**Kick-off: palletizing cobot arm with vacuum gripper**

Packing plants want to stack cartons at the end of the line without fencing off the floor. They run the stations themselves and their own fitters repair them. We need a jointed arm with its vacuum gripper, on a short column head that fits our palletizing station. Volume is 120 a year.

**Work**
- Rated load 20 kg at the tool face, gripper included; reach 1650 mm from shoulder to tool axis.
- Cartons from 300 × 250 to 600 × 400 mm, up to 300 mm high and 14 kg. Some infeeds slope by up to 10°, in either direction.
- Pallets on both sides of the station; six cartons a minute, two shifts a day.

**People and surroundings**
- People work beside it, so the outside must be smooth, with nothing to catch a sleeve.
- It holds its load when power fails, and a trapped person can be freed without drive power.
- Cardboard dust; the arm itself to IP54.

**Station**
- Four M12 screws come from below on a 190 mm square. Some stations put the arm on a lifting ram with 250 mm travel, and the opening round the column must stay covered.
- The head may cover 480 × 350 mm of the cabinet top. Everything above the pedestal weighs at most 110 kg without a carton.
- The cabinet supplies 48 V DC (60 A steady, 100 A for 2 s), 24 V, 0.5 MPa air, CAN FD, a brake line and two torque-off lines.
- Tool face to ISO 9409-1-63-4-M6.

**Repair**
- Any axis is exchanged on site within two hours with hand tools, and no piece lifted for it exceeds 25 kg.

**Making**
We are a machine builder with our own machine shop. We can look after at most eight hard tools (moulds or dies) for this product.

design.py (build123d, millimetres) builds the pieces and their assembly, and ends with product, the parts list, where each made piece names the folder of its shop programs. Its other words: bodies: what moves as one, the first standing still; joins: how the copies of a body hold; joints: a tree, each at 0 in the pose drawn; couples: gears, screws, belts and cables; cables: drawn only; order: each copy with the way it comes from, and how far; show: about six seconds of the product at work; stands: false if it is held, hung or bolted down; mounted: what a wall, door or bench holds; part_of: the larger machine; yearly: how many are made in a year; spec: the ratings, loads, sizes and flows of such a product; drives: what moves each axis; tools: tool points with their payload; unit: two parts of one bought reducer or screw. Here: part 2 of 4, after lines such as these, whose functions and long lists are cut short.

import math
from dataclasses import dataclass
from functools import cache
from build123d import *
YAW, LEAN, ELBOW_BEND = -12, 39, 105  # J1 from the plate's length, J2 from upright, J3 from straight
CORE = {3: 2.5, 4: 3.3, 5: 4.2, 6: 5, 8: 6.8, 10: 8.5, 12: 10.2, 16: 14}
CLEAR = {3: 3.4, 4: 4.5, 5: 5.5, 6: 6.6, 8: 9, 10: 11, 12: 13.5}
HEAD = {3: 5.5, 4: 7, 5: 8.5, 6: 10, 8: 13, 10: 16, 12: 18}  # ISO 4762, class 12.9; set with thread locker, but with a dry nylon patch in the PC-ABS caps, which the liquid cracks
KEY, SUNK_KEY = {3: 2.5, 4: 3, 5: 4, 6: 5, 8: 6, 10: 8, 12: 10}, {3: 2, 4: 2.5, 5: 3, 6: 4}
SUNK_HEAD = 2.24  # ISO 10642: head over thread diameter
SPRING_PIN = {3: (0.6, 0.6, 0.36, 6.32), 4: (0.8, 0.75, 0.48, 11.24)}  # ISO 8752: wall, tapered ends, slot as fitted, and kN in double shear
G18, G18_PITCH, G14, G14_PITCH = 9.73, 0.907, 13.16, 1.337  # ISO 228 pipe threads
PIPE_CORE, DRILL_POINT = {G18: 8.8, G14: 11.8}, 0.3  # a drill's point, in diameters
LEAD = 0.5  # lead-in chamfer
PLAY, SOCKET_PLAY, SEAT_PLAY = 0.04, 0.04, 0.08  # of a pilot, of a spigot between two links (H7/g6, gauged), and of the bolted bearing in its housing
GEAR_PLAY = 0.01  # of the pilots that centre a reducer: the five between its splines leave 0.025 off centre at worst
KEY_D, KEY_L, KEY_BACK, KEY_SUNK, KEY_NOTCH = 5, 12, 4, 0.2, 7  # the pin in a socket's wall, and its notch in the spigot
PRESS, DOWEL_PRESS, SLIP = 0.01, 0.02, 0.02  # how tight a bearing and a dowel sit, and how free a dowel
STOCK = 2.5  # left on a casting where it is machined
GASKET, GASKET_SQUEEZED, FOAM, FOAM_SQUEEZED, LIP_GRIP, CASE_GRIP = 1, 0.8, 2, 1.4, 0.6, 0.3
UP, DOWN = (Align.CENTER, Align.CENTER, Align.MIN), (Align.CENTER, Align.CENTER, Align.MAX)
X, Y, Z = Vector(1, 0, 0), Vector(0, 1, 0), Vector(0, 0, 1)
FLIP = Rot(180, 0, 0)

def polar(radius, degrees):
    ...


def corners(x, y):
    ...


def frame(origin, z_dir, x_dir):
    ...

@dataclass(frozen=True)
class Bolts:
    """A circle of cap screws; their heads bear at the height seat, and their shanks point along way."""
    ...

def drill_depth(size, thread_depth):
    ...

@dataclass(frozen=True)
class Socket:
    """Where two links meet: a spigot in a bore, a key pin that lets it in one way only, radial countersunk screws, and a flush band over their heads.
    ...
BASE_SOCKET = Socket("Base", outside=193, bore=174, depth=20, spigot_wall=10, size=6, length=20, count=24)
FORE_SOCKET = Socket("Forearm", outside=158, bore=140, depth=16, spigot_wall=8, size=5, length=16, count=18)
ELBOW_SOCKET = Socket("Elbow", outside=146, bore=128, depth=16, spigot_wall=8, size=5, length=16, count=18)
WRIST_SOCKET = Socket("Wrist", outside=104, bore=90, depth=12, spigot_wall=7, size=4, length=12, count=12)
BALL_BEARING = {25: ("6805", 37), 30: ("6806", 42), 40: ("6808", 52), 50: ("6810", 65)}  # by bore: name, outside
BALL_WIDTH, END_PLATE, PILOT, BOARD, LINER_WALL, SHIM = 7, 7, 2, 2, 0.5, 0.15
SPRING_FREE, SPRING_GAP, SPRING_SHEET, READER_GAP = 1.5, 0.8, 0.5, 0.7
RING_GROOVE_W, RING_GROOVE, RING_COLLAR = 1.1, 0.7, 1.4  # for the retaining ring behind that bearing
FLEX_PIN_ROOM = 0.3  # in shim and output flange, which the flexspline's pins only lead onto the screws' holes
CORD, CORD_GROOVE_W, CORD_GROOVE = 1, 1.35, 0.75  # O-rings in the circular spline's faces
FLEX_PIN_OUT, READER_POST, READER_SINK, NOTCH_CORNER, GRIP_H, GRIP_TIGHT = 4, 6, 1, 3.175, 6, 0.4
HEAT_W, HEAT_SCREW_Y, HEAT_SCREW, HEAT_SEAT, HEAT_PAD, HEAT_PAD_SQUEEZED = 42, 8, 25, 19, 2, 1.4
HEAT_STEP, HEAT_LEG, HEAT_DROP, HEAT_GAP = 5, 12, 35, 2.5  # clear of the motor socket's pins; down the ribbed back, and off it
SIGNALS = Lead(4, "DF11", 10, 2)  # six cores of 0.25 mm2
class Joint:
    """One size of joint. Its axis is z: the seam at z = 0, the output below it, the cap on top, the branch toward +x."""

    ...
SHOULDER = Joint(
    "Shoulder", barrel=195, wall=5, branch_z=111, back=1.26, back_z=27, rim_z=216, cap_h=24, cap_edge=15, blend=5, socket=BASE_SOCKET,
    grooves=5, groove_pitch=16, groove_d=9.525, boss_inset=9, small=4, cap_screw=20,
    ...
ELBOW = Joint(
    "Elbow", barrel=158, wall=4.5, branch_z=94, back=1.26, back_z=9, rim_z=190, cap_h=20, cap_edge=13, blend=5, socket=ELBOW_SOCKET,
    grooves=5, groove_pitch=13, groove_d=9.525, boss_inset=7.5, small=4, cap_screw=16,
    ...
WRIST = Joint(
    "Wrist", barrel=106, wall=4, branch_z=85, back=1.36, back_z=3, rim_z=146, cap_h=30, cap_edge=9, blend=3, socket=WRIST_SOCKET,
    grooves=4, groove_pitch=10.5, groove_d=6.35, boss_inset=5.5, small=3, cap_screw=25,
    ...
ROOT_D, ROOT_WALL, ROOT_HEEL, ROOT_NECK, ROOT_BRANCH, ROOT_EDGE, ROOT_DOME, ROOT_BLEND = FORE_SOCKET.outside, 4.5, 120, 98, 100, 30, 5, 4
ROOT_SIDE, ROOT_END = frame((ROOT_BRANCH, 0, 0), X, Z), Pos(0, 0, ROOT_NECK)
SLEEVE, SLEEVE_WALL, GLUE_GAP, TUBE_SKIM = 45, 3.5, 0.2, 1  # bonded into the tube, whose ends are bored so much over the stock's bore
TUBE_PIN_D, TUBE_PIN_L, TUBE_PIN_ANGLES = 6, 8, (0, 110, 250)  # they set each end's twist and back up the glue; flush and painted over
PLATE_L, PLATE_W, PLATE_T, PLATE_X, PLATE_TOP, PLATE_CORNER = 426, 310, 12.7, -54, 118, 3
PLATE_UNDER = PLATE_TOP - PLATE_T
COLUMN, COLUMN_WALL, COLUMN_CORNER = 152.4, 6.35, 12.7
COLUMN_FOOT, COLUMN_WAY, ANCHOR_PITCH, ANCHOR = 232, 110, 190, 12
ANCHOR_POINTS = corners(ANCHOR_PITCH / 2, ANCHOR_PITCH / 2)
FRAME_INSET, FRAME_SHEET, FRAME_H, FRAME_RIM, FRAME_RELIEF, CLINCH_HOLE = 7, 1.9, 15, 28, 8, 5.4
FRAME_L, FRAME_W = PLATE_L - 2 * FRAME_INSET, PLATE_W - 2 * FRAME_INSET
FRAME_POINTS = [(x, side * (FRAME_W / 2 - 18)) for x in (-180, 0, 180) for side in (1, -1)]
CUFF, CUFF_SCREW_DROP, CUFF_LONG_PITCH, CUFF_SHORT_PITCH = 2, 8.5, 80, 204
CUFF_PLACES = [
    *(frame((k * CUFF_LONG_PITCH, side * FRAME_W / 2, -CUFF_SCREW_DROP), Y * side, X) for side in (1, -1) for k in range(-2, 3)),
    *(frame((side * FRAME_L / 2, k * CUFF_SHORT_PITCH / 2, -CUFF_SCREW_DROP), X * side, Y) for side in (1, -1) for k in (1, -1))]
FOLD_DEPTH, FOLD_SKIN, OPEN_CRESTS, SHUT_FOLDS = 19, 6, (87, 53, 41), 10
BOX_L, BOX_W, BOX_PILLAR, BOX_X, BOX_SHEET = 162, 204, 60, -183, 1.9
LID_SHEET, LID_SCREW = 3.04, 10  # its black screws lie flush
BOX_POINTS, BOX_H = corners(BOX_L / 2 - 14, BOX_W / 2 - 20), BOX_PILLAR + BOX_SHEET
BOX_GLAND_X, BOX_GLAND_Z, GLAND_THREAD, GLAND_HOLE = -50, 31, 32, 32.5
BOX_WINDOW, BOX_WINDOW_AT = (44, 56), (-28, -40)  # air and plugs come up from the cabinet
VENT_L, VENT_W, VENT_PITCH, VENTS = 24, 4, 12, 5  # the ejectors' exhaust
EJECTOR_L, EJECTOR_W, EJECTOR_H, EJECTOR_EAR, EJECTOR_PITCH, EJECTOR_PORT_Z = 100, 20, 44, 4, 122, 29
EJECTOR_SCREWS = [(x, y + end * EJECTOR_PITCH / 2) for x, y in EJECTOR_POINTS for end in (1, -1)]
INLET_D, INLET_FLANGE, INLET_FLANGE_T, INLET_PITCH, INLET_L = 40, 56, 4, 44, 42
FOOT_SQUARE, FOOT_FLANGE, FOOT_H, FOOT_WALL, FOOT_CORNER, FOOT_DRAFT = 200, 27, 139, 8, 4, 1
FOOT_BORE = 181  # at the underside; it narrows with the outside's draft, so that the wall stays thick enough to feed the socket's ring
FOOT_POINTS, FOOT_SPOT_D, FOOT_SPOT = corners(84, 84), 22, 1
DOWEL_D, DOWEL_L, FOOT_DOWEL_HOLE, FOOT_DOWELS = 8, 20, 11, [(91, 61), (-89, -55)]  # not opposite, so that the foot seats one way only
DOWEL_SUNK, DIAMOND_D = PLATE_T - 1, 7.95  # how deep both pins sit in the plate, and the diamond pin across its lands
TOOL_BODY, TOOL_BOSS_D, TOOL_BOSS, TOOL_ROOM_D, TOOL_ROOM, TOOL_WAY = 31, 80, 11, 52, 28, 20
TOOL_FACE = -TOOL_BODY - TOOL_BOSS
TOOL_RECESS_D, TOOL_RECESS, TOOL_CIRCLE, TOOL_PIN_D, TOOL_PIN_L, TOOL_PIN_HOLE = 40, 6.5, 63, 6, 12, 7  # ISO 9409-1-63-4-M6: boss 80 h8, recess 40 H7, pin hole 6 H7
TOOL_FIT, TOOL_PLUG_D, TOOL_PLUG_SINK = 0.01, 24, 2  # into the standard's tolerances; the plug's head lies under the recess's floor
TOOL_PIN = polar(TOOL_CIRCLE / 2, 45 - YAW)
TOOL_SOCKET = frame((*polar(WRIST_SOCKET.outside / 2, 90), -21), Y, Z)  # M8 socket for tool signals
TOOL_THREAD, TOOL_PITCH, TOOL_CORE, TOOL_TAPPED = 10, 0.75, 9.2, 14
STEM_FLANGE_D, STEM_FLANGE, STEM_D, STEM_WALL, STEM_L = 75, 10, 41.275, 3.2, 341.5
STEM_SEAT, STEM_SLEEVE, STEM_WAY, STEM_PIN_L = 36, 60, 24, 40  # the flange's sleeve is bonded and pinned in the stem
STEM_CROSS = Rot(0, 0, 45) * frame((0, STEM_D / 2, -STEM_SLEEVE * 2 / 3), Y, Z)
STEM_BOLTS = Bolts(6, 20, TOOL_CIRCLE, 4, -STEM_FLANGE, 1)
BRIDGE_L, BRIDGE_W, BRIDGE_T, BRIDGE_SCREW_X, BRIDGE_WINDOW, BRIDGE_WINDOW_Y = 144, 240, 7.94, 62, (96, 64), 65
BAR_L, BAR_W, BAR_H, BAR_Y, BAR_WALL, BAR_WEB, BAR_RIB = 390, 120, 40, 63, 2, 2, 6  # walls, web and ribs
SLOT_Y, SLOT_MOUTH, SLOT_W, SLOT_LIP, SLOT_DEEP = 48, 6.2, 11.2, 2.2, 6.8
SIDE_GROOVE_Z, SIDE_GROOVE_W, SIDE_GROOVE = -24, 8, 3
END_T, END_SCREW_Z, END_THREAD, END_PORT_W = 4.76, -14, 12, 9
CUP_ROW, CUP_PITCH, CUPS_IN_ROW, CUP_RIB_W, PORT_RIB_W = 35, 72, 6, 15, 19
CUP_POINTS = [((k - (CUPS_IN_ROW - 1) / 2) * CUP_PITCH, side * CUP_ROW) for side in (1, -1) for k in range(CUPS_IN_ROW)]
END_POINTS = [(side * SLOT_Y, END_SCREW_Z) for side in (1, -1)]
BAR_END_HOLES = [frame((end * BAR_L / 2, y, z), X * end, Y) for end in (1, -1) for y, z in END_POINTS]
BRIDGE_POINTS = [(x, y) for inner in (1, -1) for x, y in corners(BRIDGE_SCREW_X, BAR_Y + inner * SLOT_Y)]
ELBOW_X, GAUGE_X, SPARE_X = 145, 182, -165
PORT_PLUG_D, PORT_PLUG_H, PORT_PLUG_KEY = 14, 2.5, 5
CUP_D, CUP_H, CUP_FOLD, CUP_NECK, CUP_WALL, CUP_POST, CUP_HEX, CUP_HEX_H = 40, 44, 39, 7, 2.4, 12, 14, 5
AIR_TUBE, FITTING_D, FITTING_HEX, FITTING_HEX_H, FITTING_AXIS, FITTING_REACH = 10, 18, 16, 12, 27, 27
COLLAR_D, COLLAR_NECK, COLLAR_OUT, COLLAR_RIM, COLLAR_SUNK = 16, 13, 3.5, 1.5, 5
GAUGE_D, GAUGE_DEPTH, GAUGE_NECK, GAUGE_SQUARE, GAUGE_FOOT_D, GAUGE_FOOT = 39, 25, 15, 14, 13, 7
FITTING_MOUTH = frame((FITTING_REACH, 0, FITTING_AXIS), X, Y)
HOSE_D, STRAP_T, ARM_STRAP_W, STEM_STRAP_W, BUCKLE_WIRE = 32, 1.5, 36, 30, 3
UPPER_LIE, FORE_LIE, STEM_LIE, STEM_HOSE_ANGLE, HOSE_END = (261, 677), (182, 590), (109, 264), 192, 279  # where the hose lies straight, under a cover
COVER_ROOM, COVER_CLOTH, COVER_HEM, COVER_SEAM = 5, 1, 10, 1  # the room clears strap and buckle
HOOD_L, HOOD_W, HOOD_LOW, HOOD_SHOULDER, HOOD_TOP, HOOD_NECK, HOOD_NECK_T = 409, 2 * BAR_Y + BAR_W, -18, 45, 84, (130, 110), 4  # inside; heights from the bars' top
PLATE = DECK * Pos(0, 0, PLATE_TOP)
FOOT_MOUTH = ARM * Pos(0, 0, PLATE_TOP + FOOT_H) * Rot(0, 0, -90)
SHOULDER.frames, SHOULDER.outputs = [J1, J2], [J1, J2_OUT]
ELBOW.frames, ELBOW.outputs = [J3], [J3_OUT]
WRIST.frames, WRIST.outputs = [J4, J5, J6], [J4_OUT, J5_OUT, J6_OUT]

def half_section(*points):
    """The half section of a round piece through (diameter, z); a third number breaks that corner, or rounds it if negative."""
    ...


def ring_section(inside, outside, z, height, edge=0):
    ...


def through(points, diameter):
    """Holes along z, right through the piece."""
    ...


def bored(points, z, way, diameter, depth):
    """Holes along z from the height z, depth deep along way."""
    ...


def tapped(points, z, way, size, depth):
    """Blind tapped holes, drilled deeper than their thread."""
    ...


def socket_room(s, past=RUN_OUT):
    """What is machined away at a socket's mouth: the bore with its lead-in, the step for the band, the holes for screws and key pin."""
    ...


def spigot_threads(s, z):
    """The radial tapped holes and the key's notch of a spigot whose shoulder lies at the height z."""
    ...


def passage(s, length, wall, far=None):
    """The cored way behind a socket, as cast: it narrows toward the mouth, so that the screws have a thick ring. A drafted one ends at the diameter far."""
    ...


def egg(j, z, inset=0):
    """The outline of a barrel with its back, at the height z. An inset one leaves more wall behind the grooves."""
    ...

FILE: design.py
def make_gap_filler(j):
    """Dispensed between the heat block and the cast wall."""
    low = j.plate_top - HEAT_DROP
    with BuildPart() as filler:
        with BuildSketch(Plane.XY.offset(low)):
            add(egg(j, 0, j.wall))
            with Locations((j.heat_out, 0)):
                Rectangle(2 * HEAT_GAP, HEAT_W, align=(Align.MAX, Align.CENTER), mode=Mode.INTERSECT)
        extrude(amount=j.heat_top - HEAT_STEP - low, dir=Z)
    return filler.part


@cache
def make_o_ring(j):
    with BuildPart() as ring:
        Torus((j.pilot + CORD_GROOVE_W) / 2, CORD / 2)
    return ring.part


@cache
def make_retaining_ring(j):
    with BuildPart() as ring:
        revolve(ring_section(j.rear - 2 * RING_GROOVE, j.rear + 3, j.retainer_z, RING_GROOVE_W - 0.03))
    return ring.part


@cache
def make_cable_grip(j, on_board):
    """A slit rubber insert that grips the harness, so that it twists between the shaft's two ends and not at its plugs."""
    bore, low = (j.board_bore, j.board_z - 2) if on_board else (j.boss_bore, j.boss_z - 6.5 - GRIP_H)
    twin, (left, signals, right) = j.shaft_twin.d, j.ways
    with BuildPart() as grip:
        revolve(half_section((0, low), (bore + GRIP_TIGHT, low, LEAD), (bore + GRIP_TIGHT, low + GRIP_H, LEAD), (0, low + GRIP_H)))
        with BuildSketch(Plane.XY.offset(low)):
            with Locations(left, right):
                SlotOverall(2 * twin, twin, rotation=90)
            with Locations(signals):
                Circle(SIGNALS.d / 2)
            if on_board:  # the slit for the encoder's ribbon
                with Locations((j.ribbon_x, 0)):
                    Rectangle(1, 6)
        extrude(amount=GRIP_H, mode=Mode.SUBTRACT)
    return grip.part


@cache
def make_friction_shim(j):
    """Trebles the grip between flexspline and output flange."""
    with BuildPart() as shim:
        revolve(ring_section(j.boss_bore + 0.2, j.boss, j.hub_z, SHIM))
        through(j.flex_bolts.points, CLEAR[j.flex_bolts.size])
        through(j.flex_pins, j.flex_pin[0] + FLEX_PIN_ROOM)
    return shim.part


@cache
def make_bearing_outer_ring(j):
    p, h, mid, top = j.rollers + 0.5, 0.28 * j.bearing_w, j.bearing_z + j.bearing_w / 2, j.case_z
    bolts = j.bearing_bolts
    with BuildPart() as ring:
        revolve(half_section((p, j.bearing_z), (j.bearing_od, j.bearing_z, LEAD), (j.bearing_od, top, LEAD), (p, top), (p, mid + h), (p + 2 * h, mid), (p, mid - h)))
        revolve(ring_section(j.case_bore - 1, j.case_spigot, top - PILOT - 0.2, PILOT + 0.2), mode=Mode.SUBTRACT)  # ground with the raceway
        through(bolts.points, CLEAR[bolts.size])
        bored(bolts.points, bolts.seat, -1, HEAD[bolts.size] + 0.6, j.bearing_w)
    return ring.part


@cache
def make_bearing_inner_ring(j):
    p, h, mid, top = j.rollers, 0.28 * j.bearing_w, j.bearing_z + j.bearing_w / 2, j.case_z
    with BuildPart() as ring:
        revolve(half_section((j.bearing_id, j.bearing_z, 1), (p - 0.5, j.bearing_z), (p - 0.5, mid - h), (p + 0.4, mid - h), (p + 0.4 + 2 * h, mid),
                             (p + 0.4, mid + h), (p - 0.5, mid + h), (p - 0.5, top), (j.bearing_id, top, 1)))
        through(j.flange_bolts.points, j.flange_bolts.size)
    return ring.part


@cache
def make_circular_spline(j):
    bore, pilot = j.teeth_d + 0.2, j.pilot - GEAR_PLAY
    with BuildPart() as spline:
        revolve(half_section((bore, j.spline_z - PILOT), (pilot, j.spline_z - PILOT), (pilot, j.spline_z), (j.spline_od, j.spline_z, LEAD),
                             (j.spline_od, j.motor_z, LEAD), (pilot, j.motor_z), (pilot, j.motor_z + PILOT), (bore, j.motor_z + PILOT)))
        for z in (j.spline_z, j.motor_z - CORD_GROOVE):
            revolve(ring_section(pilot, j.pilot + 2 * CORD_GROOVE_W, z, CORD_GROOVE), mode=Mode.SUBTRACT)
        through(j.spline_bolts.points, CLEAR[j.spline_bolts.size])
    return spline.part


@cache
def make_flexspline(j):
    d, t = j.teeth_d, 0.012 * j.teeth_d
    floor, top = j.boss_z + 1.5, j.boss_z + j.boss_w
    with BuildPart() as cup:
        revolve(half_section((j.boss_bore, j.boss_z), (j.boss, j.boss_z), (j.boss, floor), (d - t, floor, -3 * t), (d - t, j.spline_z - t), (d, j.spline_z),
                             (d, j.motor_z), (d - 3 * t, j.motor_z), (d - 3 * t, floor + t, -2 * t), (j.boss, floor + t), (j.boss, top), (j.boss_bore, top)))
        through(j.flex_bolts.points, CLEAR[j.flex_bolts.size])
        through(j.flex_pins, j.flex_pin[0])
    return cup.part


@cache
def make_wave_generator(j):
    """The cam with its thin ball bearing; the tube seal goes in from behind, against a shoulder."""
    d, low, shoulder = 0.964 * j.teeth_d - 0.1, j.wave_bolts.seat, j.tube_seal_z - j.tube_seal_w
    with BuildPart() as cam:
        revolve(half_section((j.wave_bore, shoulder), (j.wave_bore - 2, shoulder), (j.wave_bore - 2, low), (d, low, 1), (d, j.motor_z), (0.88 * d, j.motor_z), (0.88 * d, j.motor_z - 2),
                             (0.8 * d, j.motor_z - 2), (0.8 * d, j.motor_z), (j.wave_bore, j.motor_z, LEAD)))
        through(j.wave_bolts.points, CLEAR[j.wave_bolts.size])
    return cam.part


@cache
def make_stator_stack(j):
    with BuildPart() as stack:
        revolve(ring_section(j.stator_bore, j.stator - PLAY, j.stack_z, j.stack, LEAD))
        with Locations((0, 0, j.stack_z)), PolarLocations(j.stator_bore / 2, j.slots):
            Box(2.4, 1.2, j.stack, align=UP, mode=Mode.SUBTRACT)
    return stack.part


@cache
def make_stator_windings(j):
    with BuildPart() as windings:
        for z in (j.stack_z - j.winding, j.stack_top):
            revolve(ring_section(j.stator_bore + 2.6, j.stator - 2 * j.rim, z, j.winding, 1))
    return windings.part


@cache
def make_rotor(j):
    with BuildPart() as rotor:
        revolve(ring_section(j.rotor_bore, j.stator_bore - 1.2, j.stack_z - 2, j.stack + 4, LEAD))
    return rotor.part


@cache
def make_ball_ring(bore, outer):
    outside = BALL_BEARING[bore][1]
    seat, split = outside if outer else bore, bore + (outside - bore) / 3 + 0.1 * outer
    groove = (split, BALL_WIDTH - 2), (split - 1.6, BALL_WIDTH - 3), (split - 1.6, 3), (split, 2)
    with BuildPart() as ring:
        revolve(half_section((split, 0), (seat, 0, 0.3), (seat, BALL_WIDTH, 0.3), (split, BALL_WIDTH), *groove))
    return ring.part


@cache
def make_lip_seal(bore, outside, width):
    """The air side lies on z = 0. It is drawn free: its lip is a little smaller than the shaft, its rubber case larger than the bore."""
    h = outside - bore
    shape = (0.93, 0), (1 + CASE_GRIP / h, 0.1), (1 + CASE_GRIP / h, 1), (0.72, 1), (0.72, 0.28), (0.35, 0.28), (0.35, 0.9), (0.2, 0.95), (-LIP_GRIP / h, 0.72), (0.18, 0.28), (0.2, 0)
    with BuildPart() as seal:
        revolve(half_section(*[(bore + a * h, b * width) for a, b in shape]))
    return seal.part


@cache
def make_cable_liner(j):
    """Keeps the harness off the hollow shaft and its edges."""
    start = j.boss_z - 6
    with BuildPart() as liner:
        revolve(ring_section(j.liner_bore, j.tube_bore - GLUE_GAP / 2, start, j.reader_top - start))
    return liner.part


@cache
def make_wave_spring(j):
    """At its working height it presses the floating front bearing with about 100 N."""
    outside, rise = BALL_BEARING[j.front][1] - 0.4, (SPRING_GAP - SPRING_SHEET) / 2
    wave = lambda d: Edge.make_spline([(*polar(d / 2, a), rise + rise * math.cos(math.radians(j.waves * a))) for a in range(0, 360, 3)], periodic=True)
    with BuildPart() as spring:
        extrude(Face.make_surface_from_curves(wave(outside - 5), wave(outside)), amount=SPRING_SHEET, dir=Z)
    return spring.part


@cache
def make_brake_body(j):
    """Friction plate, three sleeves and the coil body with its springs."""
    bolts = j.brake_bolts
    with BuildPart() as body:
        revolve(ring_section(j.rear + 8, j.brake_d, j.brake_z, 2))
        revolve(ring_section(j.rear + 8, j.brake_d, j.brake_z + 7.7, j.brake_h - 7.7, LEAD))
        with Locations(*[(x, y, j.brake_z) for x, y in bolts.points]):
            Cylinder(bolts.size - 0.2, j.brake_h - 1, align=UP)
        through(bolts.points, CLEAR[bolts.size])
        bored(j.reader_bolts.points, j.brake_top, -1, j.reader_bolts.size, 7)
        bored(j.reader_bolts.points, j.brake_top, -1, READER_POST + SLIP, READER_SINK)
    return body.part


@cache
def make_brake_armature(j):
    with BuildPart() as armature:
        revolve(ring_section(j.rear + 8, j.brake_d, j.brake_z + 5, 2.7))
        through(j.brake_bolts.points, 2 * j.small - 0.3)
    return armature.part


@cache
def make_brake_disc(j):
    """As when released: without current the springs press the armature on it."""
    with BuildPart() as disc:
        revolve(ring_section(0, j.brake_bolts.circle - 2 * j.small - 1, j.brake_z + 2.1, 2.8))
        revolve(ring_section(0, j.rear + 6, j.brake_z + 1, 7))
        with BuildSketch(Plane.XY.offset(j.brake_z)):
            Circle(j.brake_seat / 2 + 0.03)
            Rectangle(j.rear, j.flats + 0.06, mode=Mode.INTERSECT)
        extrude(amount=j.brake_h, mode=Mode.SUBTRACT)
    return disc.part


@cache
def make_motor_code_ring(j):
    z = j.code_z
    with BuildPart() as ring:
        revolve(half_section((j.code_seat, z - 5), (j.code_seat + 5, z - 5), (j.code_seat + 5, z - 1.5), (j.code_d, z - 1.5), (j.code_d, z + 3.5),
                             (j.code_d - 10, z + 3.5), (j.code_d - 10, z), (j.code_seat, z)))
    return ring.part


@cache
def make_output_code_ring(j):
    with BuildPart() as ring:
        revolve(ring_section(j.tube - 1 + PLAY, j.code_d - 12, j.code_z + 0.7, 2.8, 0.3))
    return ring.part


@cache
def make_encoder_reader(j):
    """Its two posts are located in the brake's back."""
    bolts = j.reader_bolts
    with BuildPart() as reader:
        revolve(ring_section(j.tube + 1, bolts.circle + 7, j.reader_z, j.reader_top - j.reader_z))
        with Locations(*[(x, y, j.reader_top) for x, y in bolts.points]):
            Cylinder(READER_POST / 2, j.reader_top - j.brake_top + READER_SINK, align=DOWN)
        through(bolts.points, CLEAR[bolts.size])
    return reader.part


# ---------------------------------------------------------------- links


def root_section(inset=0):
    """The forearm's root: a barrel with a closed, slightly domed heel."""
    d, heel = ROOT_D - 2 * inset, inset - ROOT_HEEL
    return (0, heel), (d, heel + ROOT_DOME, inset - ROOT_EDGE)


@cache
def forearm_root_outside():
    with BuildPart() as outside:
        revolve(half_section(*root_section(), (ROOT_D, ROOT_NECK), (0, ROOT_NECK)).rotate(Axis.Z, 180))
        with Locations(ROOT_SIDE):
            Cylinder(ELBOW_SOCKET.outside / 2, ROOT_BRANCH, align=DOWN)
        fillet([e for e in outside.edges() if e.geom_type == GeomType.BSPLINE], ROOT_BLEND)
    return outside.part


@cache
def forearm_root_room():
    s, inside = FORE_SOCKET, ROOT_D - 2 * ROOT_WALL
    narrow, ring = s.bore - 2 * STOCK, ROOT_NECK - s.depth
    with BuildPart() as room:
        revolve(half_section(*root_section(ROOT_WALL), (inside, ring - 12), (narrow, ring), (narrow, ROOT_NECK), (0, ROOT_NECK)).rotate(Axis.Z, 180))
        add(ROOT_SIDE * passage(ELBOW_SOCKET, ROOT_BRANCH, ROOT_WALL))
    return room.part


def make_forearm_root():
    with BuildPart() as root:
        add(forearm_root_outside())
        add(forearm_root_room(), mode=Mode.SUBTRACT)
        add(ROOT_SIDE * socket_room(ELBOW_SOCKET), mode=Mode.SUBTRACT)
        add(ROOT_END * socket_room(FORE_SOCKET), mode=Mode.SUBTRACT)
    return root.part


def tube_end_section(e):
    s, sleeve = e.socket, e.seat - GLUE_GAP
    spigot, inside, bore, top = s.bore - SOCKET_PLAY, s.bore - 2 * s.spigot_wall, sleeve - 2 * SLEEVE_WALL, e.length + SLEEVE
    flare = [(e.rim_d, e.rim_h, -1.5), (e.tube_d, e.rim_h, -e.flare)] if e.flare else []
    return half_section(
        (inside, -s.depth, LEAD), (spigot, -s.depth, LEAD), (spigot, 0), (e.rim_d, 0, LEAD), *flare, (e.tube_d, e.length),
        (sleeve, e.length), (sleeve, top, 1), (bore, top, LEAD), (bore, abs(inside - bore) / 2 + 1), (inside, 0))


def pin_holes(places, depth):
    with Locations(*places):
        Cylinder((TUBE_PIN_D - DOWEL_PRESS) / 2, depth, align=DOWN, mode=Mode.SUBTRACT)


def make_tube_end(e):
    with BuildPart() as end:
        revolve(tube_end_section(e))
        spigot_threads(e.socket, 0)
        pin_holes(e.pins(e.seat), TUBE_PIN_L)
    return end.part


def tube_section(diameter, wall, length, seat, depths):
    """A length of stock tube whose ends are bored to seat, as deep as depths says."""
    bore, (low, high) = diameter - 2 * wall, depths
    start = [(bore, low), (seat, low), (seat, 0, 1)] if low else [(bore, 0)]
    end = [(seat, length, 1), (seat, length - high), (bore, length - high)] if high else [(bore, length)]
    return half_section(*start, (diameter, 0), (diameter, length), *end)


def tube_start(ends):
    (first, at), _ = ends
    return at * Pos(0, 0, first.length)


def tube_pin_places(ends):
    """In the tube's coordinates."""
    return [tube_start(ends).inverse() * at * pin for e, at in ends for pin in e.pins(e.tube_d)]


def arm_tube_section(e, length):
    return tube_section(e.tube_d, e.tube_wall, length, e.seat, (SLEEVE + 1, SLEEVE + 1))


def make_arm_tube(ends, length):
    with BuildPart() as tube:
        revolve(arm_tube_section(ends[0][0], length))
        pin_holes(tube_pin_places(ends), TUBE_PIN_L)
    return tube.part


# ---------------------------------------------------------------- base


def foot_outside():
    s, slope = BASE_SOCKET, math.tan(math.radians(FOOT_DRAFT))
    straight = FOOT_H - s.depth
    with BuildPart() as outside:
        with BuildSketch():
            RectangleRounded(FOOT_SQUARE, FOOT_SQUARE, FOOT_CORNER)
        extrude(amount=FOOT_FLANGE, taper=FOOT_DRAFT)
        revolve(half_section((0, 0), (s.outside + 2 * slope * straight, 0), (s.outside, straight), (s.outside, FOOT_H), (0, FOOT_H)))
    return outside.part


def foot_room():
    return Pos(0, 0, FOOT_H) * passage(BASE_SOCKET, FOOT_H, FOOT_WALL, FOOT_BORE)


def make_foot():
    with BuildPart() as foot:
        add(foot_outside())
        add(foot_room(), mode=Mode.SUBTRACT)
        add(PLATE.inverse() * FOOT_MOUTH * socket_room(BASE_SOCKET), mode=Mode.SUBTRACT)
        through(FOOT_POINTS, CLEAR[12])
        bored(FOOT_POINTS, FOOT_FLANGE, -1, FOOT_SPOT_D, FOOT_SPOT)
        bored(FOOT_DOWELS, 0, 1, DOWEL_D + SLIP, FOOT_DOWEL_HOLE)
    return foot.part


TOP_PLATE_TAPS = {
    12: FOOT_POINTS,
    4: [*corners(INLET_PITCH / 2, INLET_PITCH / 2), *((x + PLATE_X, y) for x, y in FRAME_POINTS), *((x + BOX_X, y) for x, y in BOX_POINTS + EJECTOR_SCREWS)]}


def top_plate_outline():
    with BuildSketch() as outline:
        with Locations((PLATE_X, 0)):
            RectangleRounded(PLATE_L, PLATE_W, PLATE_CORNER)
        Circle(INLET_D / 2 + 1, mode=Mode.SUBTRACT)
        with Locations((BOX_X + BOX_WINDOW_AT[0], BOX_WINDOW_AT[1])):
            RectangleRounded(*BOX_WINDOW, 7, mode=Mode.SUBTRACT)
    return outline.sketch


def make_top_plate():
    with BuildPart() as plate:
        extrude(top_plate_outline(), amount=-PLATE_T)
        for size, points in TOP_PLATE_TAPS.items():
            through(points, size)
        through(FOOT_DOWELS, DOWEL_D - DOWEL_PRESS)
    return plate.part


def make_column():
    with BuildPart() as column:
        with BuildSketch():
            RectangleRounded(COLUMN, COLUMN, COLUMN_CORNER)
            RectangleRounded(COLUMN - 2 * COLUMN_WALL, COLUMN - 2 * COLUMN_WALL, COLUMN_CORNER - COLUMN_WALL, mode=Mode.SUBTRACT)
        extrude(amount=PLATE_UNDER - PLATE_T)
    return column.part


def column_foot_outline():
    with BuildSketch() as outline:
        RectangleRounded(COLUMN_FOOT, COLUMN_FOOT, 15)
        Circle(COLUMN_WAY / 2, mode=Mode.SUBTRACT)
    return outline.sketch


def make_column_foot():
    with BuildPart() as foot:
        extrude(column_foot_outline(), amount=PLATE_T)
        through(ANCHOR_POINTS, ANCHOR)
    return foot.part


def tray(length, width, height, sheet, relief):
    """A floor on z = 0 with four sides bent up at a radius of one thickness; each stops relief short of the corner."""
    with BuildPart() as pan:
        Box(length - 4 * sheet, width - 4 * sheet, sheet, align=UP)
        for turn, half, span in ((0, length / 2, width), (90, width / 2, length), (180, length / 2, width), (270, width / 2, length)):
            with BuildSketch(Plane.XZ.rotated((0, 0, turn))):
                with BuildLine():
                    Polyline((half - 2 * sheet, sheet), (half - 2 * sheet, 0))
                    Polyline((half, 2 * sheet), (half, height), (half - sheet, height), (half - sheet, 2 * sheet))
                    CenterArc((half - 2 * sheet, 2 * sheet), sheet, -90, 90)
                    CenterArc((half - 2 * sheet, 2 * sheet), 2 * sheet, -90, 90)
                make_face()
            extrude(amount=span / 2 - relief, both=True)
    return pan.part


def frame_cutouts():
    with BuildSketch() as cutouts:
        RectangleRounded(FRAME_L - 2 * FRAME_RIM, FRAME_W - 2 * FRAME_RIM, 10)
        with Locations(*FRAME_POINTS):
            Circle(CLEAR[4] / 2)
    return cutouts.sketch


def make_bellows_frame():
    with BuildPart() as frame_:
        add(tray(FRAME_L, FRAME_W, FRAME_H, FRAME_SHEET, FRAME_RELIEF))
        extrude(frame_cutouts(), amount=FRAME_SHEET, mode=Mode.SUBTRACT)
        with Locations(*[FLIP * at for at in CUFF_PLACES]):
            Cylinder(CLINCH_HOLE / 2, FRAME_SHEET, align=DOWN, mode=Mode.SUBTRACT)
    return frame_.part


def make_clinch_nut():
    """M4; its body lies on the back of a sheet whose face is z = 0."""
    with BuildPart() as nut:
        revolve(half_section((4, -0.4), (CLINCH_HOLE + 0.08, -0.4), (CLINCH_HOLE + 0.08, -FRAME_SHEET), (7.9, -FRAME_SHEET), (7.9, -FRAME_SHEET - 2, 0.3), (4, -FRAME_SHEET - 2)))
    return nut.part


def make_bellows():
    """Hangs from z = 0: a cuff, two open folds, and the shut folds that lie on the cabinet."""
    cuff, shut = FRAME_INSET - CUFF, (OPEN_CRESTS[-1] - 0.5) / SHUT_FOLDS
    crests = [*OPEN_CRESTS, *(OPEN_CRESTS[-1] - shut * (k + 1) for k in range(SHUT_FOLDS))]
    outside, inside = [(PLATE_UNDER, cuff), (PLATE_UNDER - FRAME_H - 1, cuff)], [(PLATE_UNDER, FRAME_INSET), (PLATE_UNDER - FRAME_H - 1, FRAME_INSET)]
    for high, low in zip(crests, crests[1:]):
        outside += [(high, 0), ((high + low) / 2, FOLD_DEPTH)]
    outside += [(crests[-1], 0), (0, 0)]
    inside += [(z, inset + FOLD_SKIN) for z, inset in outside[2:]]
    with BuildPart() as bellows:
        for rows, mode in ((outside, Mode.ADD), (inside, Mode.SUBTRACT)):
            for z, inset in rows:
                with BuildSketch(Plane.XY.offset(z - PLATE_UNDER)):
                    Rectangle(PLATE_L - 2 * inset, PLATE_W - 2 * inset)
            loft(ruled=True, mode=mode)
        with Locations(*CUFF_PLACES):
            Cylinder(CLEAR[4] / 2, CUFF, align=UP, mode=Mode.SUBTRACT)
    return bellows.part


def box_cutouts():
    with BuildSketch() as cutouts:
        with Locations(BOX_WINDOW_AT):
            RectangleRounded(*BOX_WINDOW, 7)
        with Locations(*BOX_POINTS, *EJECTOR_SCREWS):
            Circle(CLEAR[4] / 2)
    return cutouts.sketch


def make_valve_box():
    with BuildPart() as box:
        add(tray(BOX_L, BOX_W, BOX_H, BOX_SHEET, 2 * BOX_SHEET))
        extrude(box_cutouts(), amount=BOX_SHEET, mode=Mode.SUBTRACT)
        with BuildSketch(Plane.XZ.offset(-BOX_W / 2)), Locations((BOX_GLAND_X, BOX_GLAND_Z)):
            Circle(GLAND_HOLE / 2)
        extrude(amount=BOX_SHEET, mode=Mode.SUBTRACT)
        with BuildSketch(Plane.YZ.offset(BOX_L / 2)), Locations((0, BOX_GLAND_Z)), GridLocations(VENT_PITCH, 0, VENTS, 1):
            SlotOverall(VENT_L, VENT_W, rotation=90)
        extrude(amount=-BOX_SHEET, mode=Mode.SUBTRACT)
    return box.part


def box_lid_outline():
    with BuildSketch() as outline:
        RectangleRounded(BOX_L, BOX_W, 2)
    return outline.sketch


def make_box_lid():
    with BuildPart() as lid:
        extrude(box_lid_outline(), amount=-LID_SHEET)
        with Locations(*BOX_POINTS):
            CounterSinkHole(CLEAR[4] / 2, SUNK_HEAD * 4 / 2, counter_sink_angle=90)
    return lid.part


def make_ejector():
    """Vacuum port toward +y; the air inlet and the plug hang down through the window."""
    with BuildPart() as ejector:
        Box(EJECTOR_W, EJECTOR_L, EJECTOR_H, align=UP)
        Box(EJECTOR_W, EJECTOR_PITCH + 12, EJECTOR_EAR, align=UP)
        through([(0, end * EJECTOR_PITCH / 2) for end in (1, -1)], CLEAR[4])
        with Locations((0, -26), (0, -2)):
            Cylinder(7, 20, align=DOWN)
        with Locations(frame((0, EJECTOR_L / 2, EJECTOR_PORT_Z), Y, X)):
            Cylinder(FITTING_D / 2, 12)
            Cylinder(AIR_TUBE / 2 + 0.1, 30, mode=Mode.SUBTRACT)
    return ejector.part


def make_hose_fitting():
    with BuildPart() as fitting:
        revolve(half_section((25, -11), (GLAND_THREAD, -11, LEAD), (GLAND_THREAD, 0), (40, 0), (40, 22, 3), (HOSE_D + 0.4, 22), (HOSE_D + 0.4, 5), (25, 5)))
        with BuildSketch():
            RegularPolygon(20.5, 6, major_radius=False)
            Circle(18, mode=Mode.SUBTRACT)
        extrude(amount=6)
    return fitting.part


def make_hose_fitting_nut():
    with BuildPart() as nut:
        with BuildSketch():
            RegularPolygon(18, 6, major_radius=False)
            Circle(GLAND_THREAD / 2, mode=Mode.SUBTRACT)
        extrude(amount=-5)
    return nut.part


def make_inlet():
    """The arm's connector: its flange on z = 0, its mouth looking down into the column."""
    with BuildPart() as inlet:
        with BuildSketch():
            RectangleRounded(INLET_FLANGE, INLET_FLANGE, 5)
        extrude(amount=INLET_FLANGE_T)
        revolve(half_section((0, 14), (30, 14, 2), (30, 0), (INLET_D, 0), (INLET_D, -INLET_L, 1), (34, -INLET_L), (34, -20), (0, -20)))
        through(corners(INLET_PITCH / 2, INLET_PITCH / 2), CLEAR[4])
    return inlet.part


# ---------------------------------------------------------------- tool flange, stem, gripper

TOOL_POINTS = Bolts(6, 20, TOOL_CIRCLE, 4, 0, start=-YAW).points


def tool_flange_section():
    s, boss, recess, floor = WRIST_SOCKET, TOOL_BOSS_D - TOOL_FIT, TOOL_RECESS_D + TOOL_FIT, TOOL_FACE + TOOL_RECESS
    return half_section(
        (recess, TOOL_FACE, LEAD), (boss, TOOL_FACE, LEAD), (boss, -TOOL_BODY), (s.outside, -TOOL_BODY, -4), (s.outside, -s.depth),
        (s.step, -s.depth), (s.step, 0), (s.bore, 0, LEAD), (s.bore, -s.depth - 1), (TOOL_ROOM_D, -s.depth - 1), (TOOL_ROOM_D, -TOOL_ROOM),
        (TOOL_WAY, -TOOL_ROOM), (TOOL_WAY, floor + TOOL_PLUG_SINK), (TOOL_PLUG_D + 1, floor + TOOL_PLUG_SINK), (TOOL_PLUG_D + 1, floor), (recess, floor))

def make_tool_flange():
    with BuildPart() as flange:
        revolve(tool_flange_section())
        add(socket_room(WRIST_SOCKET, past=1), mode=Mode.SUBTRACT)
        tapped(TOOL_POINTS, TOOL_FACE, 1, STEM_BOLTS.size, STEM_BOLTS.thread_depth(0))
        bored([TOOL_PIN], TOOL_FACE, 1, TOOL_PIN_D + TOOL_FIT, TOOL_PIN_HOLE)
        with Locations(TOOL_SOCKET):
            Cylinder(TOOL_THREAD / 2, TOOL_TAPPED, align=DOWN, mode=Mode.SUBTRACT)
            Cylinder(TOOL_CORE / 2, (WRIST_SOCKET.outside - TOOL_ROOM_D) / 2 + 1, align=DOWN, mode=Mode.SUBTRACT)
    return flange.part


def make_tool_plug():
    """Shuts the flange's bore, which the hollow stem would leave open to the outside."""
    with BuildPart() as plug:
        revolve(half_section((0, -1.5), (TOOL_PLUG_D, -1.5), (TOOL_PLUG_D, 0), (TOOL_WAY + 0.8, 0), (TOOL_WAY + 0.8, 7, 1), (TOOL_WAY - 4, 7), (TOOL_WAY - 4, 0.5), (0, 0.5)))
    return plug.part


def make_tool_socket():
    with BuildPart() as socket:
        revolve(half_section((0, -12), (TOOL_THREAD, -12), (TOOL_THREAD, 0), (13, 0), (13, 3, 0.4), (8, 3), (8, -4), (5.4, -4), (5.4, 2.5), (0, 2.5)))
    return socket.part


def stem_flange_section():
    """Its sleeve carries the gripper's reversing moment into the stem, with no weld to crack."""
    pilot, top, sleeve, tip = TOOL_RECESS_D - PLAY, TOOL_RECESS - 1, STEM_SEAT - GLUE_GAP, -STEM_FLANGE - STEM_SLEEVE
    return half_section((STEM_WAY, tip, LEAD), (sleeve, tip, 1), (sleeve, -STEM_FLANGE, -1), (STEM_FLANGE_D, -STEM_FLANGE, 1), (STEM_FLANGE_D, 0, LEAD), (pilot, 0),
                        (pilot, top, LEAD), (STEM_WAY, top, LEAD))


STEM_PIN = polar(TOOL_CIRCLE / 2, 45)


def make_stem_flange():
    with BuildPart() as flange:
        revolve(stem_flange_section())
        through(STEM_BOLTS.points, CLEAR[STEM_BOLTS.size])
        through([STEM_PIN], TOOL_PIN_D - DOWEL_PRESS)
        pin_holes([Pos(0, 0, -STEM_FLANGE) * STEM_CROSS], STEM_D)
    return flange.part


def stem_section():
    return tube_section(STEM_D, STEM_WALL, STEM_L, STEM_SEAT, (STEM_SLEEVE + 1, 0))


def make_stem():
    with BuildPart() as stem:
        revolve(stem_section())
        pin_holes([FLIP * STEM_CROSS], STEM_D)
    return stem.part


def bridge_outline():
    with BuildSketch() as outline:
        RectangleRounded(BRIDGE_L, BRIDGE_W, 3)
        with Locations((0, BRIDGE_WINDOW_Y), (0, -BRIDGE_WINDOW_Y)):
            RectangleRounded(*BRIDGE_WINDOW, 10, mode=Mode.SUBTRACT)
        Circle(TOOL_WAY / 2, mode=Mode.SUBTRACT)
    return outline.sketch


def make_bridge():
    with BuildPart() as bridge:
        extrude(bridge_outline(), amount=BRIDGE_T)
        through(BRIDGE_POINTS, CLEAR[5])
    return bridge.part


def mirrored(half):
    return [*half, *((-y, z) for y, z in reversed(half))]


def bar_outside(slot_top=SLOT_MOUTH, groove=SIDE_GROOVE):
    """The bar's outline in (y, z), its top on z = 0: two T-slots above and a groove in each side."""
    w, g, near, far = BAR_W / 2, SIDE_GROOVE_W / 2, SLOT_Y - SLOT_W / 2, SLOT_Y + SLOT_W / 2
    lips = lambda side: [(SLOT_Y + side * slot_top / 2, 0), (SLOT_Y + side * slot_top / 2, -SLOT_LIP), (SLOT_Y + side * SLOT_W / 2, -SLOT_LIP)]
    slot = [*lips(-1), (near, -SLOT_DEEP), (far, -SLOT_DEEP), *reversed(lips(1))] if slot_top < SLOT_W else [(near, 0), (near, -SLOT_DEEP), (far, -SLOT_DEEP), (far, 0)]
    side = [(w, SIDE_GROOVE_Z + g), (w - groove, SIDE_GROOVE_Z + g), (w - groove, SIDE_GROOVE_Z - g), (w, SIDE_GROOVE_Z - g)] if groove else []
    return mirrored([*slot, (w, 0), *side, (w, -BAR_H)])


def bar_chambers():
    """The vacuum chambers on both sides of a web, with ribs that take the threads of ports and cups, and a screw port under each slot."""
    t, near, port = BAR_WALL, SLOT_Y - SLOT_W / 2 - BAR_WALL, SLOT_Y - END_PORT_W / 2
    side, floor, under = BAR_W / 2 - BAR_WALL, BAR_WALL - BAR_H, SIDE_GROOVE_Z - SIDE_GROOVE_W / 2 - BAR_WALL
    inner, outer, port_z = CUP_ROW - CUP_RIB_W / 2, CUP_ROW + CUP_RIB_W / 2, END_SCREW_Z - END_PORT_W / 2
    half = [
        (BAR_WEB / 2, -BAR_RIB), (PORT_RIB_W / 2, -BAR_RIB), (PORT_RIB_W / 2 + 2, -t), (near, -t), (near, -SLOT_DEEP - t), (port, -SLOT_DEEP - 2 * t), (port, port_z),
        (side - SIDE_GROOVE, port_z), (side - SIDE_GROOVE, under), (side, under), (side, floor), (outer + 2, floor),
        (outer, BAR_RIB - BAR_H), (inner, BAR_RIB - BAR_H), (inner - 2, floor), (BAR_WEB / 2, floor)]
    return half, mirrored(half)[len(half):]


def pipe_depths(pitch):
    """Tapped and drilled; a port in the middle cuts a window in the web, which joins the two chambers."""
    return round(BAR_RIB + 2.5 * pitch, 1), round(BAR_RIB + 5 * pitch, 1)


def bar_ports(gauge):
    return [((ELBOW_X, 0), G14, G14_PITCH), *(((x, 0), G18, G18_PITCH) for x in ((SPARE_X, GAUGE_X) if gauge else (SPARE_X,)))]


def make_bar(gauge):
    with BuildPart() as bar:
        with BuildSketch(Plane.YZ):
            for points, mode in ((bar_outside(), Mode.ADD), *((chamber, Mode.SUBTRACT) for chamber in bar_chambers())):
                Polygon(*reversed(points), align=None, mode=mode)
        extrude(amount=BAR_L / 2, both=True)
        bored(CUP_POINTS, -BAR_H, 1, G18, BAR_RIB)
        for point, thread, pitch in bar_ports(gauge):
            (tap, drill), core = pipe_depths(pitch), PIPE_CORE[thread]
            with Locations(point):
                add(revolve(half_section((0, 0), (thread, 0), (thread, -tap), (core, -tap), (core, -drill), (0, -drill - DRILL_POINT * core)), mode=Mode.PRIVATE), mode=Mode.SUBTRACT)
        with Locations(*BAR_END_HOLES):
            Cylinder(2, END_THREAD, align=DOWN, mode=Mode.SUBTRACT)
            Cylinder(CORE[4] / 2, drill_depth(4, END_THREAD), align=DOWN, mode=Mode.SUBTRACT)
    return bar.part


def bar_end_outline():
    with BuildSketch() as outline:
        Polygon(*reversed(bar_outside(SLOT_W, 0)), align=None)
        with Locations(*END_POINTS):
            Circle(CLEAR[4] / 2, mode=Mode.SUBTRACT)
    return outline.sketch


def make_bar_end(thickness):
    """An end plate, or the gasket under it."""
    with BuildPart() as end:
        extrude(bar_end_outline(), amount=thickness, dir=Z)
    return end.part


def make_slot_nut():
    with BuildPart() as nut:
        Box(16, SLOT_W - 0.6, 4, align=DOWN)
        Box(16, SLOT_MOUTH - 0.3, 1.5, align=UP)
        Hole(2.5)
    return nut.part


def hexagon(flats, height):
    with BuildSketch() as section:
        RegularPolygon(flats / 2, 6, major_radius=False)
    extrude(section.sketch, amount=height)


def make_cup_fitting():
    with BuildPart() as fitting:
        hexagon(CUP_HEX, -CUP_HEX_H)
        Cylinder(G18 / 2, BAR_RIB, align=UP)
        Cylinder(CUP_POST / 2, CUP_HEX_H + CUP_NECK, align=DOWN)
        Hole(2)
    return fitting.part


def make_cup():
    neck, top, pitch = CUP_POST + 2 * CUP_WALL, -CUP_HEX_H, (CUP_H - CUP_NECK) / 2.6
    outside = [(neck, top), (neck, top - CUP_NECK)]
    for z in (top - CUP_NECK, top - CUP_NECK - pitch):
        outside += [(CUP_FOLD, z - 0.5 * pitch), (CUP_FOLD, z - 0.62 * pitch), (neck + 5, z - pitch)]
    outside += [(CUP_D, top - CUP_H + 1), (CUP_D, top - CUP_H)]
    with BuildPart() as cup:
        revolve(half_section(*outside, *[(d - 2 * CUP_WALL, z) for d, z in reversed(outside)]))
    return cup.part


def make_elbow_stud():
    with BuildPart() as stud:
        hexagon(FITTING_HEX, FITTING_HEX_H)
        Cylinder(G14 / 2, BAR_RIB, align=DOWN)
        Cylinder(4.5, FITTING_HEX_H + 4, align=UP)
        Hole(3.5)
    return stud.part


def make_elbow_body():
    outlet = frame((0, 0, FITTING_AXIS), X, Y)
    with BuildPart() as body:
        with Locations((0, 0, FITTING_HEX_H)):
            Cylinder(FITTING_D / 2 - 2, FITTING_AXIS - FITTING_HEX_H, align=UP)
        with Locations(outlet * Pos(0, 0, -FITTING_D / 2)):
            Cylinder(FITTING_D / 2, FITTING_REACH + FITTING_D / 2, align=UP)
        fillet(body.edges().group_by(Axis.X)[0], 3)
        bored([(0, 0)], FITTING_HEX_H, 1, 9, 4)
        bored([(0, 0)], FITTING_HEX_H, 1, 7, FITTING_AXIS - FITTING_HEX_H)
        with Locations(outlet * Pos(0, 0, -4)):
            Cylinder(AIR_TUBE / 2 + 0.1, 2 * FITTING_REACH, align=UP, mode=Mode.SUBTRACT)
        with Locations(FITTING_MOUTH):
            Cylinder(COLLAR_NECK / 2, COLLAR_SUNK, align=DOWN, mode=Mode.SUBTRACT)
    return body.part


def make_release_collar():
    bore, under = AIR_TUBE + 0.2, COLLAR_OUT - COLLAR_RIM
    with BuildPart() as collar:
        revolve(half_section((bore, -COLLAR_SUNK), (COLLAR_NECK, -COLLAR_SUNK), (COLLAR_NECK, under), (COLLAR_D, under), (COLLAR_D, COLLAR_OUT, LEAD), (bore, COLLAR_OUT)))
    return collar.part


def make_port_plug():
    with BuildPart() as plug:
        revolve(half_section((0, -BAR_RIB), (G18, -BAR_RIB), (G18, 0), (PORT_PLUG_D, 0), (PORT_PLUG_D, PORT_PLUG_H, LEAD), (0, PORT_PLUG_H)))
        key_socket(PORT_PLUG_KEY, PORT_PLUG_H, PORT_PLUG_KEY)
    return plug.part


def make_gauge_stem():
    with BuildPart() as stem:
        Cylinder(GAUGE_FOOT_D / 2, GAUGE_FOOT, align=UP)
        with Locations((0, 0, GAUGE_FOOT)):
            Box(GAUGE_SQUARE, GAUGE_SQUARE, GAUGE_NECK - GAUGE_FOOT, align=UP)
        Cylinder(G18 / 2, BAR_RIB, align=DOWN)
    return stem.part


def make_gauge_case():
    top = GAUGE_NECK + GAUGE_DEPTH
    with BuildPart() as case:
        revolve(half_section((0, GAUGE_NECK), (GAUGE_D, GAUGE_NECK, -2), (GAUGE_D, top - 5), (GAUGE_D - 2, top - 5), (GAUGE_D - 2, top - 9), (0, top - 9)))
    return case.part


def make_gauge_window():
    top = GAUGE_NECK + GAUGE_DEPTH
    with BuildPart() as window:
        revolve(half_section((0, top - 9), (GAUGE_D - 2, top - 9), (GAUGE_D - 2, top, -1), (0, top)))
    return window.part


# ---------------------------------------------------------------- straps and standard parts


def hose_offset(tube):
    return (tube + HOSE_D) / 2


def strap_outline(tube, more):
    """Round a tube and the hose that lies on it toward +x."""
    big, small, apart = tube / 2 + more, HOSE_D / 2 + more, hose_offset(tube)
    turn = math.degrees(math.acos((big - small) / apart))
    a, b = (lambda side: polar(big, side * turn)), (lambda side: Vector(polar(small, side * turn)) + X * apart)
    with BuildSketch() as outline:
        with BuildLine():
            ThreePointArc(a(1), (-big, 0), a(-1))
            ThreePointArc(b(-1), (apart + small, 0), b(1))
            for side in (1, -1):
                Line(a(side), b(side))
        make_face()
    return outline.sketch


def make_strap(tube, width):
    with BuildPart() as strap:
        extrude(strap_outline(tube, STRAP_T), amount=width / 2, both=True)
        extrude(strap_outline(tube, 0), amount=width, both=True, mode=Mode.SUBTRACT)
    return strap.part


def buckle_place(tube, side):
    """On the strap's straight run from tube to hose."""
    turn = side * math.degrees(math.acos((tube - HOSE_D) / 2 / hose_offset(tube)))
    out = Vector(polar(1, turn))
    return frame(out * ((tube + HOSE_D) / 4 + STRAP_T) + X * hose_offset(tube) / 2, out, Z)


def make_buckle(width):
    with BuildPart() as buckle:
        with BuildSketch():
            RectangleRounded(width + 2 * BUCKLE_WIRE + 1, 20, 4.5)
            RectangleRounded(width + 1, 20 - 2 * BUCKLE_WIRE, 1.5, mode=Mode.SUBTRACT)
        extrude(amount=BUCKLE_WIRE)
    return buckle.part


def make_hose_cover(tube, lie):
    """Closes over hose, straps and buckles; its seam lies away from the hose, and its padded hems hold on tape round the tube."""
    low, high = lie
    half = (high - low) / 2
    with BuildPart() as cover:
        extrude(strap_outline(tube, COVER_ROOM + COVER_CLOTH), amount=half, both=True)
        fillet([e for end in (0, -1) for e in cover.edges().group_by(Axis.Z)[end]], COVER_ROOM)
        extrude(strap_outline(tube, COVER_ROOM), amount=half - COVER_HEM, both=True, mode=Mode.SUBTRACT)
        extrude(strap_outline(tube, 0), amount=2 * half, both=True, mode=Mode.SUBTRACT)
        with Locations((-tube / 2, 0, 0)):
            Box(4 * (COVER_ROOM + COVER_CLOTH), COVER_SEAM, 4 * half, mode=Mode.SUBTRACT)
    return Pos(0, 0, low + half) * cover.part


def make_gripper_hood():
    """A skirt round both bars, and a slope up to the neck that grips stem and hose."""
    with BuildPart() as hood:
        for more, top, mode in ((COVER_CLOTH, HOOD_TOP, Mode.ADD), (0, HOOD_TOP - HOOD_NECK_T, Mode.SUBTRACT)):
            for z, length, width in ((HOOD_LOW, HOOD_L, HOOD_W), (HOOD_SHOULDER + more, HOOD_L, HOOD_W), (top, *HOOD_NECK)):
                with BuildSketch(Plane.XY.offset(z)):
                    Rectangle(length + 2 * more, width + 2 * more)
            loft(ruled=True, mode=mode)
        extrude(strap_outline(STEM_D, 0).rotate(Axis.Z, STEM_HOSE_ANGLE), amount=HOOD_TOP + 1, both=True, mode=Mode.SUBTRACT)
        Box(HOOD_L, COVER_SEAM, 4 * HOOD_TOP, align=(Align.MIN, Align.CENTER, Align.CENTER), mode=Mode.SUBTRACT)  # the seam, from the neck to one end
    return hood.part


def key_socket(flats, top, depth):
    with BuildSketch(Plane.XY.offset(top)) as section:
        RegularPolygon(flats / 2, 6, major_radius=False)
    extrude(section.sketch, amount=-depth, mode=Mode.SUBTRACT)


@cache
def make_cap_screw(size, length):
    with BuildPart() as screw:
        revolve(half_section((0, -length), (size, -length, size / 10), (size, 0), (HEAD[size], 0), (HEAD[size], size, size / 10), (0, size)))
        key_socket(KEY[size], size, 0.55 * size)
    return screw.part


@cache
def make_sunk_screw(size, length):
    with BuildPart() as screw:
        revolve(half_section((0, -length), (size, -length, size / 10), (size, (1 - SUNK_HEAD) * size / 2), (SUNK_HEAD * size, 0), (0, 0)))
        key_socket(SUNK_KEY[size], 0, 0.4 * size)
    return screw.part


@cache
def make_button_screw(length):
    """M4."""
    with BuildPart() as screw:
        revolve(half_section((0, -length), (4, -length, 0.4), (4, 0), (7.6, 0), (7.6, 0.4), (6, 1.5), (3.4, 2.2), (0, 2.2)))
        key_socket(2.5, 2.2, 1.3)
    return screw.part


@cache
def make_pillar(size, length, stud):
    with BuildPart() as pillar:
        hexagon(HEAD[size], length)
        Cylinder(size / 2, stud, align=DOWN)
        bored([(0, 0)], length, -1, size, 10)
    return pillar.part


@cache
def make_dowel(diameter, length):
    with BuildPart() as dowel:
        revolve(half_section((0, 0), (diameter, 0, 0.6), (diameter, length, 0.6), (0, length)))
    return dowel.part


@cache
def make_spring_pin(diameter, length):
    """As it sits in a drilled hole of its own size, H12; it runs down from z = 0, and its slot faces -y."""
    wall, taper, slot, _ = SPRING_PIN[diameter]
    with BuildPart() as pin:
        with Locations((0, 0, -length / 2)):
            Cylinder(diameter / 2, length)
            chamfer(pin.edges().filter_by(GeomType.CIRCLE), taper, 0.5 * wall)
            Cylinder(diameter / 2 - wall, length, mode=Mode.SUBTRACT)
        with Locations((0, -diameter / 2, -length / 2)):
            Box(slot, diameter, length, mode=Mode.SUBTRACT)
    return pin.part


def make_diamond_pin():
    """Its shank is m6 like the dowel; its head is relieved from just under the plate's face. It only clocks the foot, so the holes needn't have the pins' exact distance."""
    with BuildPart() as pin:
        add(make_dowel(DOWEL_D, DOWEL_L))
        with BuildSketch(mode=Mode.PRIVATE) as head:
            Circle(DIAMOND_D / 2)
            Polygon((3, 0), (0, 5.5), (-3, 0), (0, -5.5), align=None, mode=Mode.INTERSECT)
        with BuildSketch(Plane.XY.offset(DOWEL_SUNK - LEAD)):
            Circle(DOWEL_D)
            add(head.sketch, mode=Mode.SUBTRACT)
        extrude(amount=DOWEL_L, mode=Mode.SUBTRACT)
    return pin.part


def placed(piece, frames, places=(Pos(),)):
    return [at * place * piece for at in frames for place in places]


def screws(bolts, frames):
    return placed(make_cap_screw(bolts.size, bolts.length), frames, bolts.places)


def radial_screws(s):
    return placed(make_sunk_screw(s.size, s.length), MOUTHS[s], s.places)


def key_pins():
    return placed(make_dowel(KEY_D, KEY_L), [seam.mouth * seam.socket.key for seam in SEAMS], along([-KEY_SUNK - KEY_L]))


def flex_pins(j):
    """The shaft's pilot centres the flexspline. The pins' slots lie along their circle, so they give radially, and the holes needn't match exactly."""
    return placed(make_spring_pin(*j.flex_pin), j.outputs, [frame((x, y, j.boss_z - FLEX_PIN_OUT), -Z, (x, y)) for x, y in j.flex_pins])


def retainer_screws(j):
    return placed(make_sunk_screw(j.retainer_bolts.size, j.retainer_bolts.length), j.frames, j.retainer_bolts.places)


def o_rings(j):
    return placed(make_o_ring(j), j.frames, along([j.spline_z + CORD_GROOVE / 2, j.motor_z - CORD_GROOVE / 2]))


def on_plane(points, z=0):
    return [Pos(x, y, z) for x, y in points]


def along(heights):
    return [Pos(0, 0, z) for z in heights]


# ---------------------------------------------------------------- the six axes


def xyz(vector, digits=2):
    return [round(v, digits) + 0 for v in Vector(vector)]


def point(at, *local):
    return xyz((at * Pos(*local)).position)


def heading(at, *local):
    return xyz((at * Pos(*local)).position - at.position, 5)


def copies(name, count, batch=0):
    return [f"{name}-{batch * count + k + 1}" for k in range(count)]


@dataclass(frozen=True)
class Station:
    """One axis: a joint of its size, the links that carry its housing and its output, and its travel from the pose as drawn.
    The controller limits the travel, and keeps the gripper off the arm and the column. Ranges are.
    Each joint is zeroed on its test stand, by the key pin in its branch and the notch in its output flange, and keeps that zero on its board."""

    name: str
    joint: Joint
    index: int
    housing: str
    case_link: str
    output_link: str
    travel: tuple
    rides: bool = False  # the housing is on the link that moves
    sense: int = 1

    @property
    def at(self):
        return self.joint.frames[self.index]

    @property
    def output(self):
        return self.joint.outputs[self.index]

    def parts(self, *names):
        return [f"{self.joint.name} {name}-{self.index + 1}" for name in names]

    def many(self, name, count):
        return copies(f"{self.joint.name} {name}", count, self.index)

    def screws(self, *names):
        return [copy for name in names for copy in self.many(f"{name} screw", len(self.joint.screw_sets[name]))]

    @property
    def rotor_parts(self):
        return self.parts("rotor shaft", "rotor", "front inner ring", "rear inner ring", "wave generator", "tube seal", "retaining ring", "motor code ring") + self.brake[2:] + self.screws("cam")

    @property
    def output_parts(self):
        return self.parts("output flange", "roller inner ring", "friction shim", "flexspline", "output shaft", "cable liner", "output cable grip", "output code ring") + [
            *self.many("flexspline pin", 2), *self.screws("flange", "flexspline")]

    @property
    def brake(self):
        """Body, armature and disc; J1 has a softer brake of the shoulder's size."""
        owner = "Base" if self.name == "J1" else self.joint.name
        return [f"{owner} brake {part}-{self.index + 1 if self.joint is WRIST else 1}" for part in ("body", "armature", "disc")]

    @property
    def heat_parts(self):
        """Block, screws, pad and filler, each as a list."""
        block, pad = HEAT_NAMES.get(self.joint, (None, None))
        return [copies(block, 1, self.index), copies("Heat block screw", 2, STATIONS.index(self)), copies(pad, 1, self.index), self.parts("gap filler")] if block else []

    @property
    def case_parts(self):
        return [self.housing, *sum(self.heat_parts, []), *self.brake[:2], *self.many("pillar", self.joint.pillar_bolts.count), *self.many("O-ring", 2),
                *self.screws("bearing", "spline", "plate", "retainer", "brake", "reader", "board", "cap"), *self.parts(
                    "output seal", "roller outer ring", "gear case", "circular spline", "motor housing", "shaft seal", "stator", "windings", "front outer ring",
                    "rear outer ring", "wave spring", "end plate", "bearing retainer", "encoder reader", "drive board", "board cable grip", "cap gasket", "cap")]


HEAT_NAMES = {SHOULDER: ("Heat block", "Thermal pad"), ELBOW: ("Elbow heat block", "Elbow thermal pad")}
STATIONS = AXIS_1, AXIS_2, AXIS_3, AXIS_4, AXIS_5, AXIS_6 = [
    Station("J1", SHOULDER, 0, "Base housing-1", "turret", "base", (-180 - YAW, 180 - YAW), rides=True),
    Station("J2", SHOULDER, 1, "Shoulder housing-1", "upper arm", "turret", (-120 - LEAN, 120 - LEAN), rides=True),
    Station("J3", ELBOW, 0, "Elbow housing-1", "upper arm", "forearm", (-150 - ELBOW_BEND, 150 - ELBOW_BEND)),
    Station("J4", WRIST, 0, "Wrist housing-1", "forearm", "first wrist", (-180, 180), sense=-1),
    Station("J5", WRIST, 1, "Wrist housing-2", "first wrist", "second wrist", (-180, 180)),
    Station("J6", WRIST, 2, "Wrist housing-3", "second wrist", "tool", (-180, 180))]


@dataclass(frozen=True)
class Seam:
    """A socket on the piece owner. Here brings is added to the arm: a spigot into the socket (way 1), or the socket over a spigot (-1)."""

    socket: Socket
    mouth: Location
    owner: str
    link: str
    brings: str
    way: int

    @property
    def index(self):
        return [seam for seam in SEAMS if seam.socket == self.socket].index(self)

    @property
    def screws(self):
        return copies(f"{self.socket.name} seam screw", self.socket.count, self.index)

    @property
    def band(self):
        return f"{self.socket.name} seam band-{self.index + 1}"

    @property
    def pin(self):
        return f"Key pin-{SEAMS.index(self) + 1}"
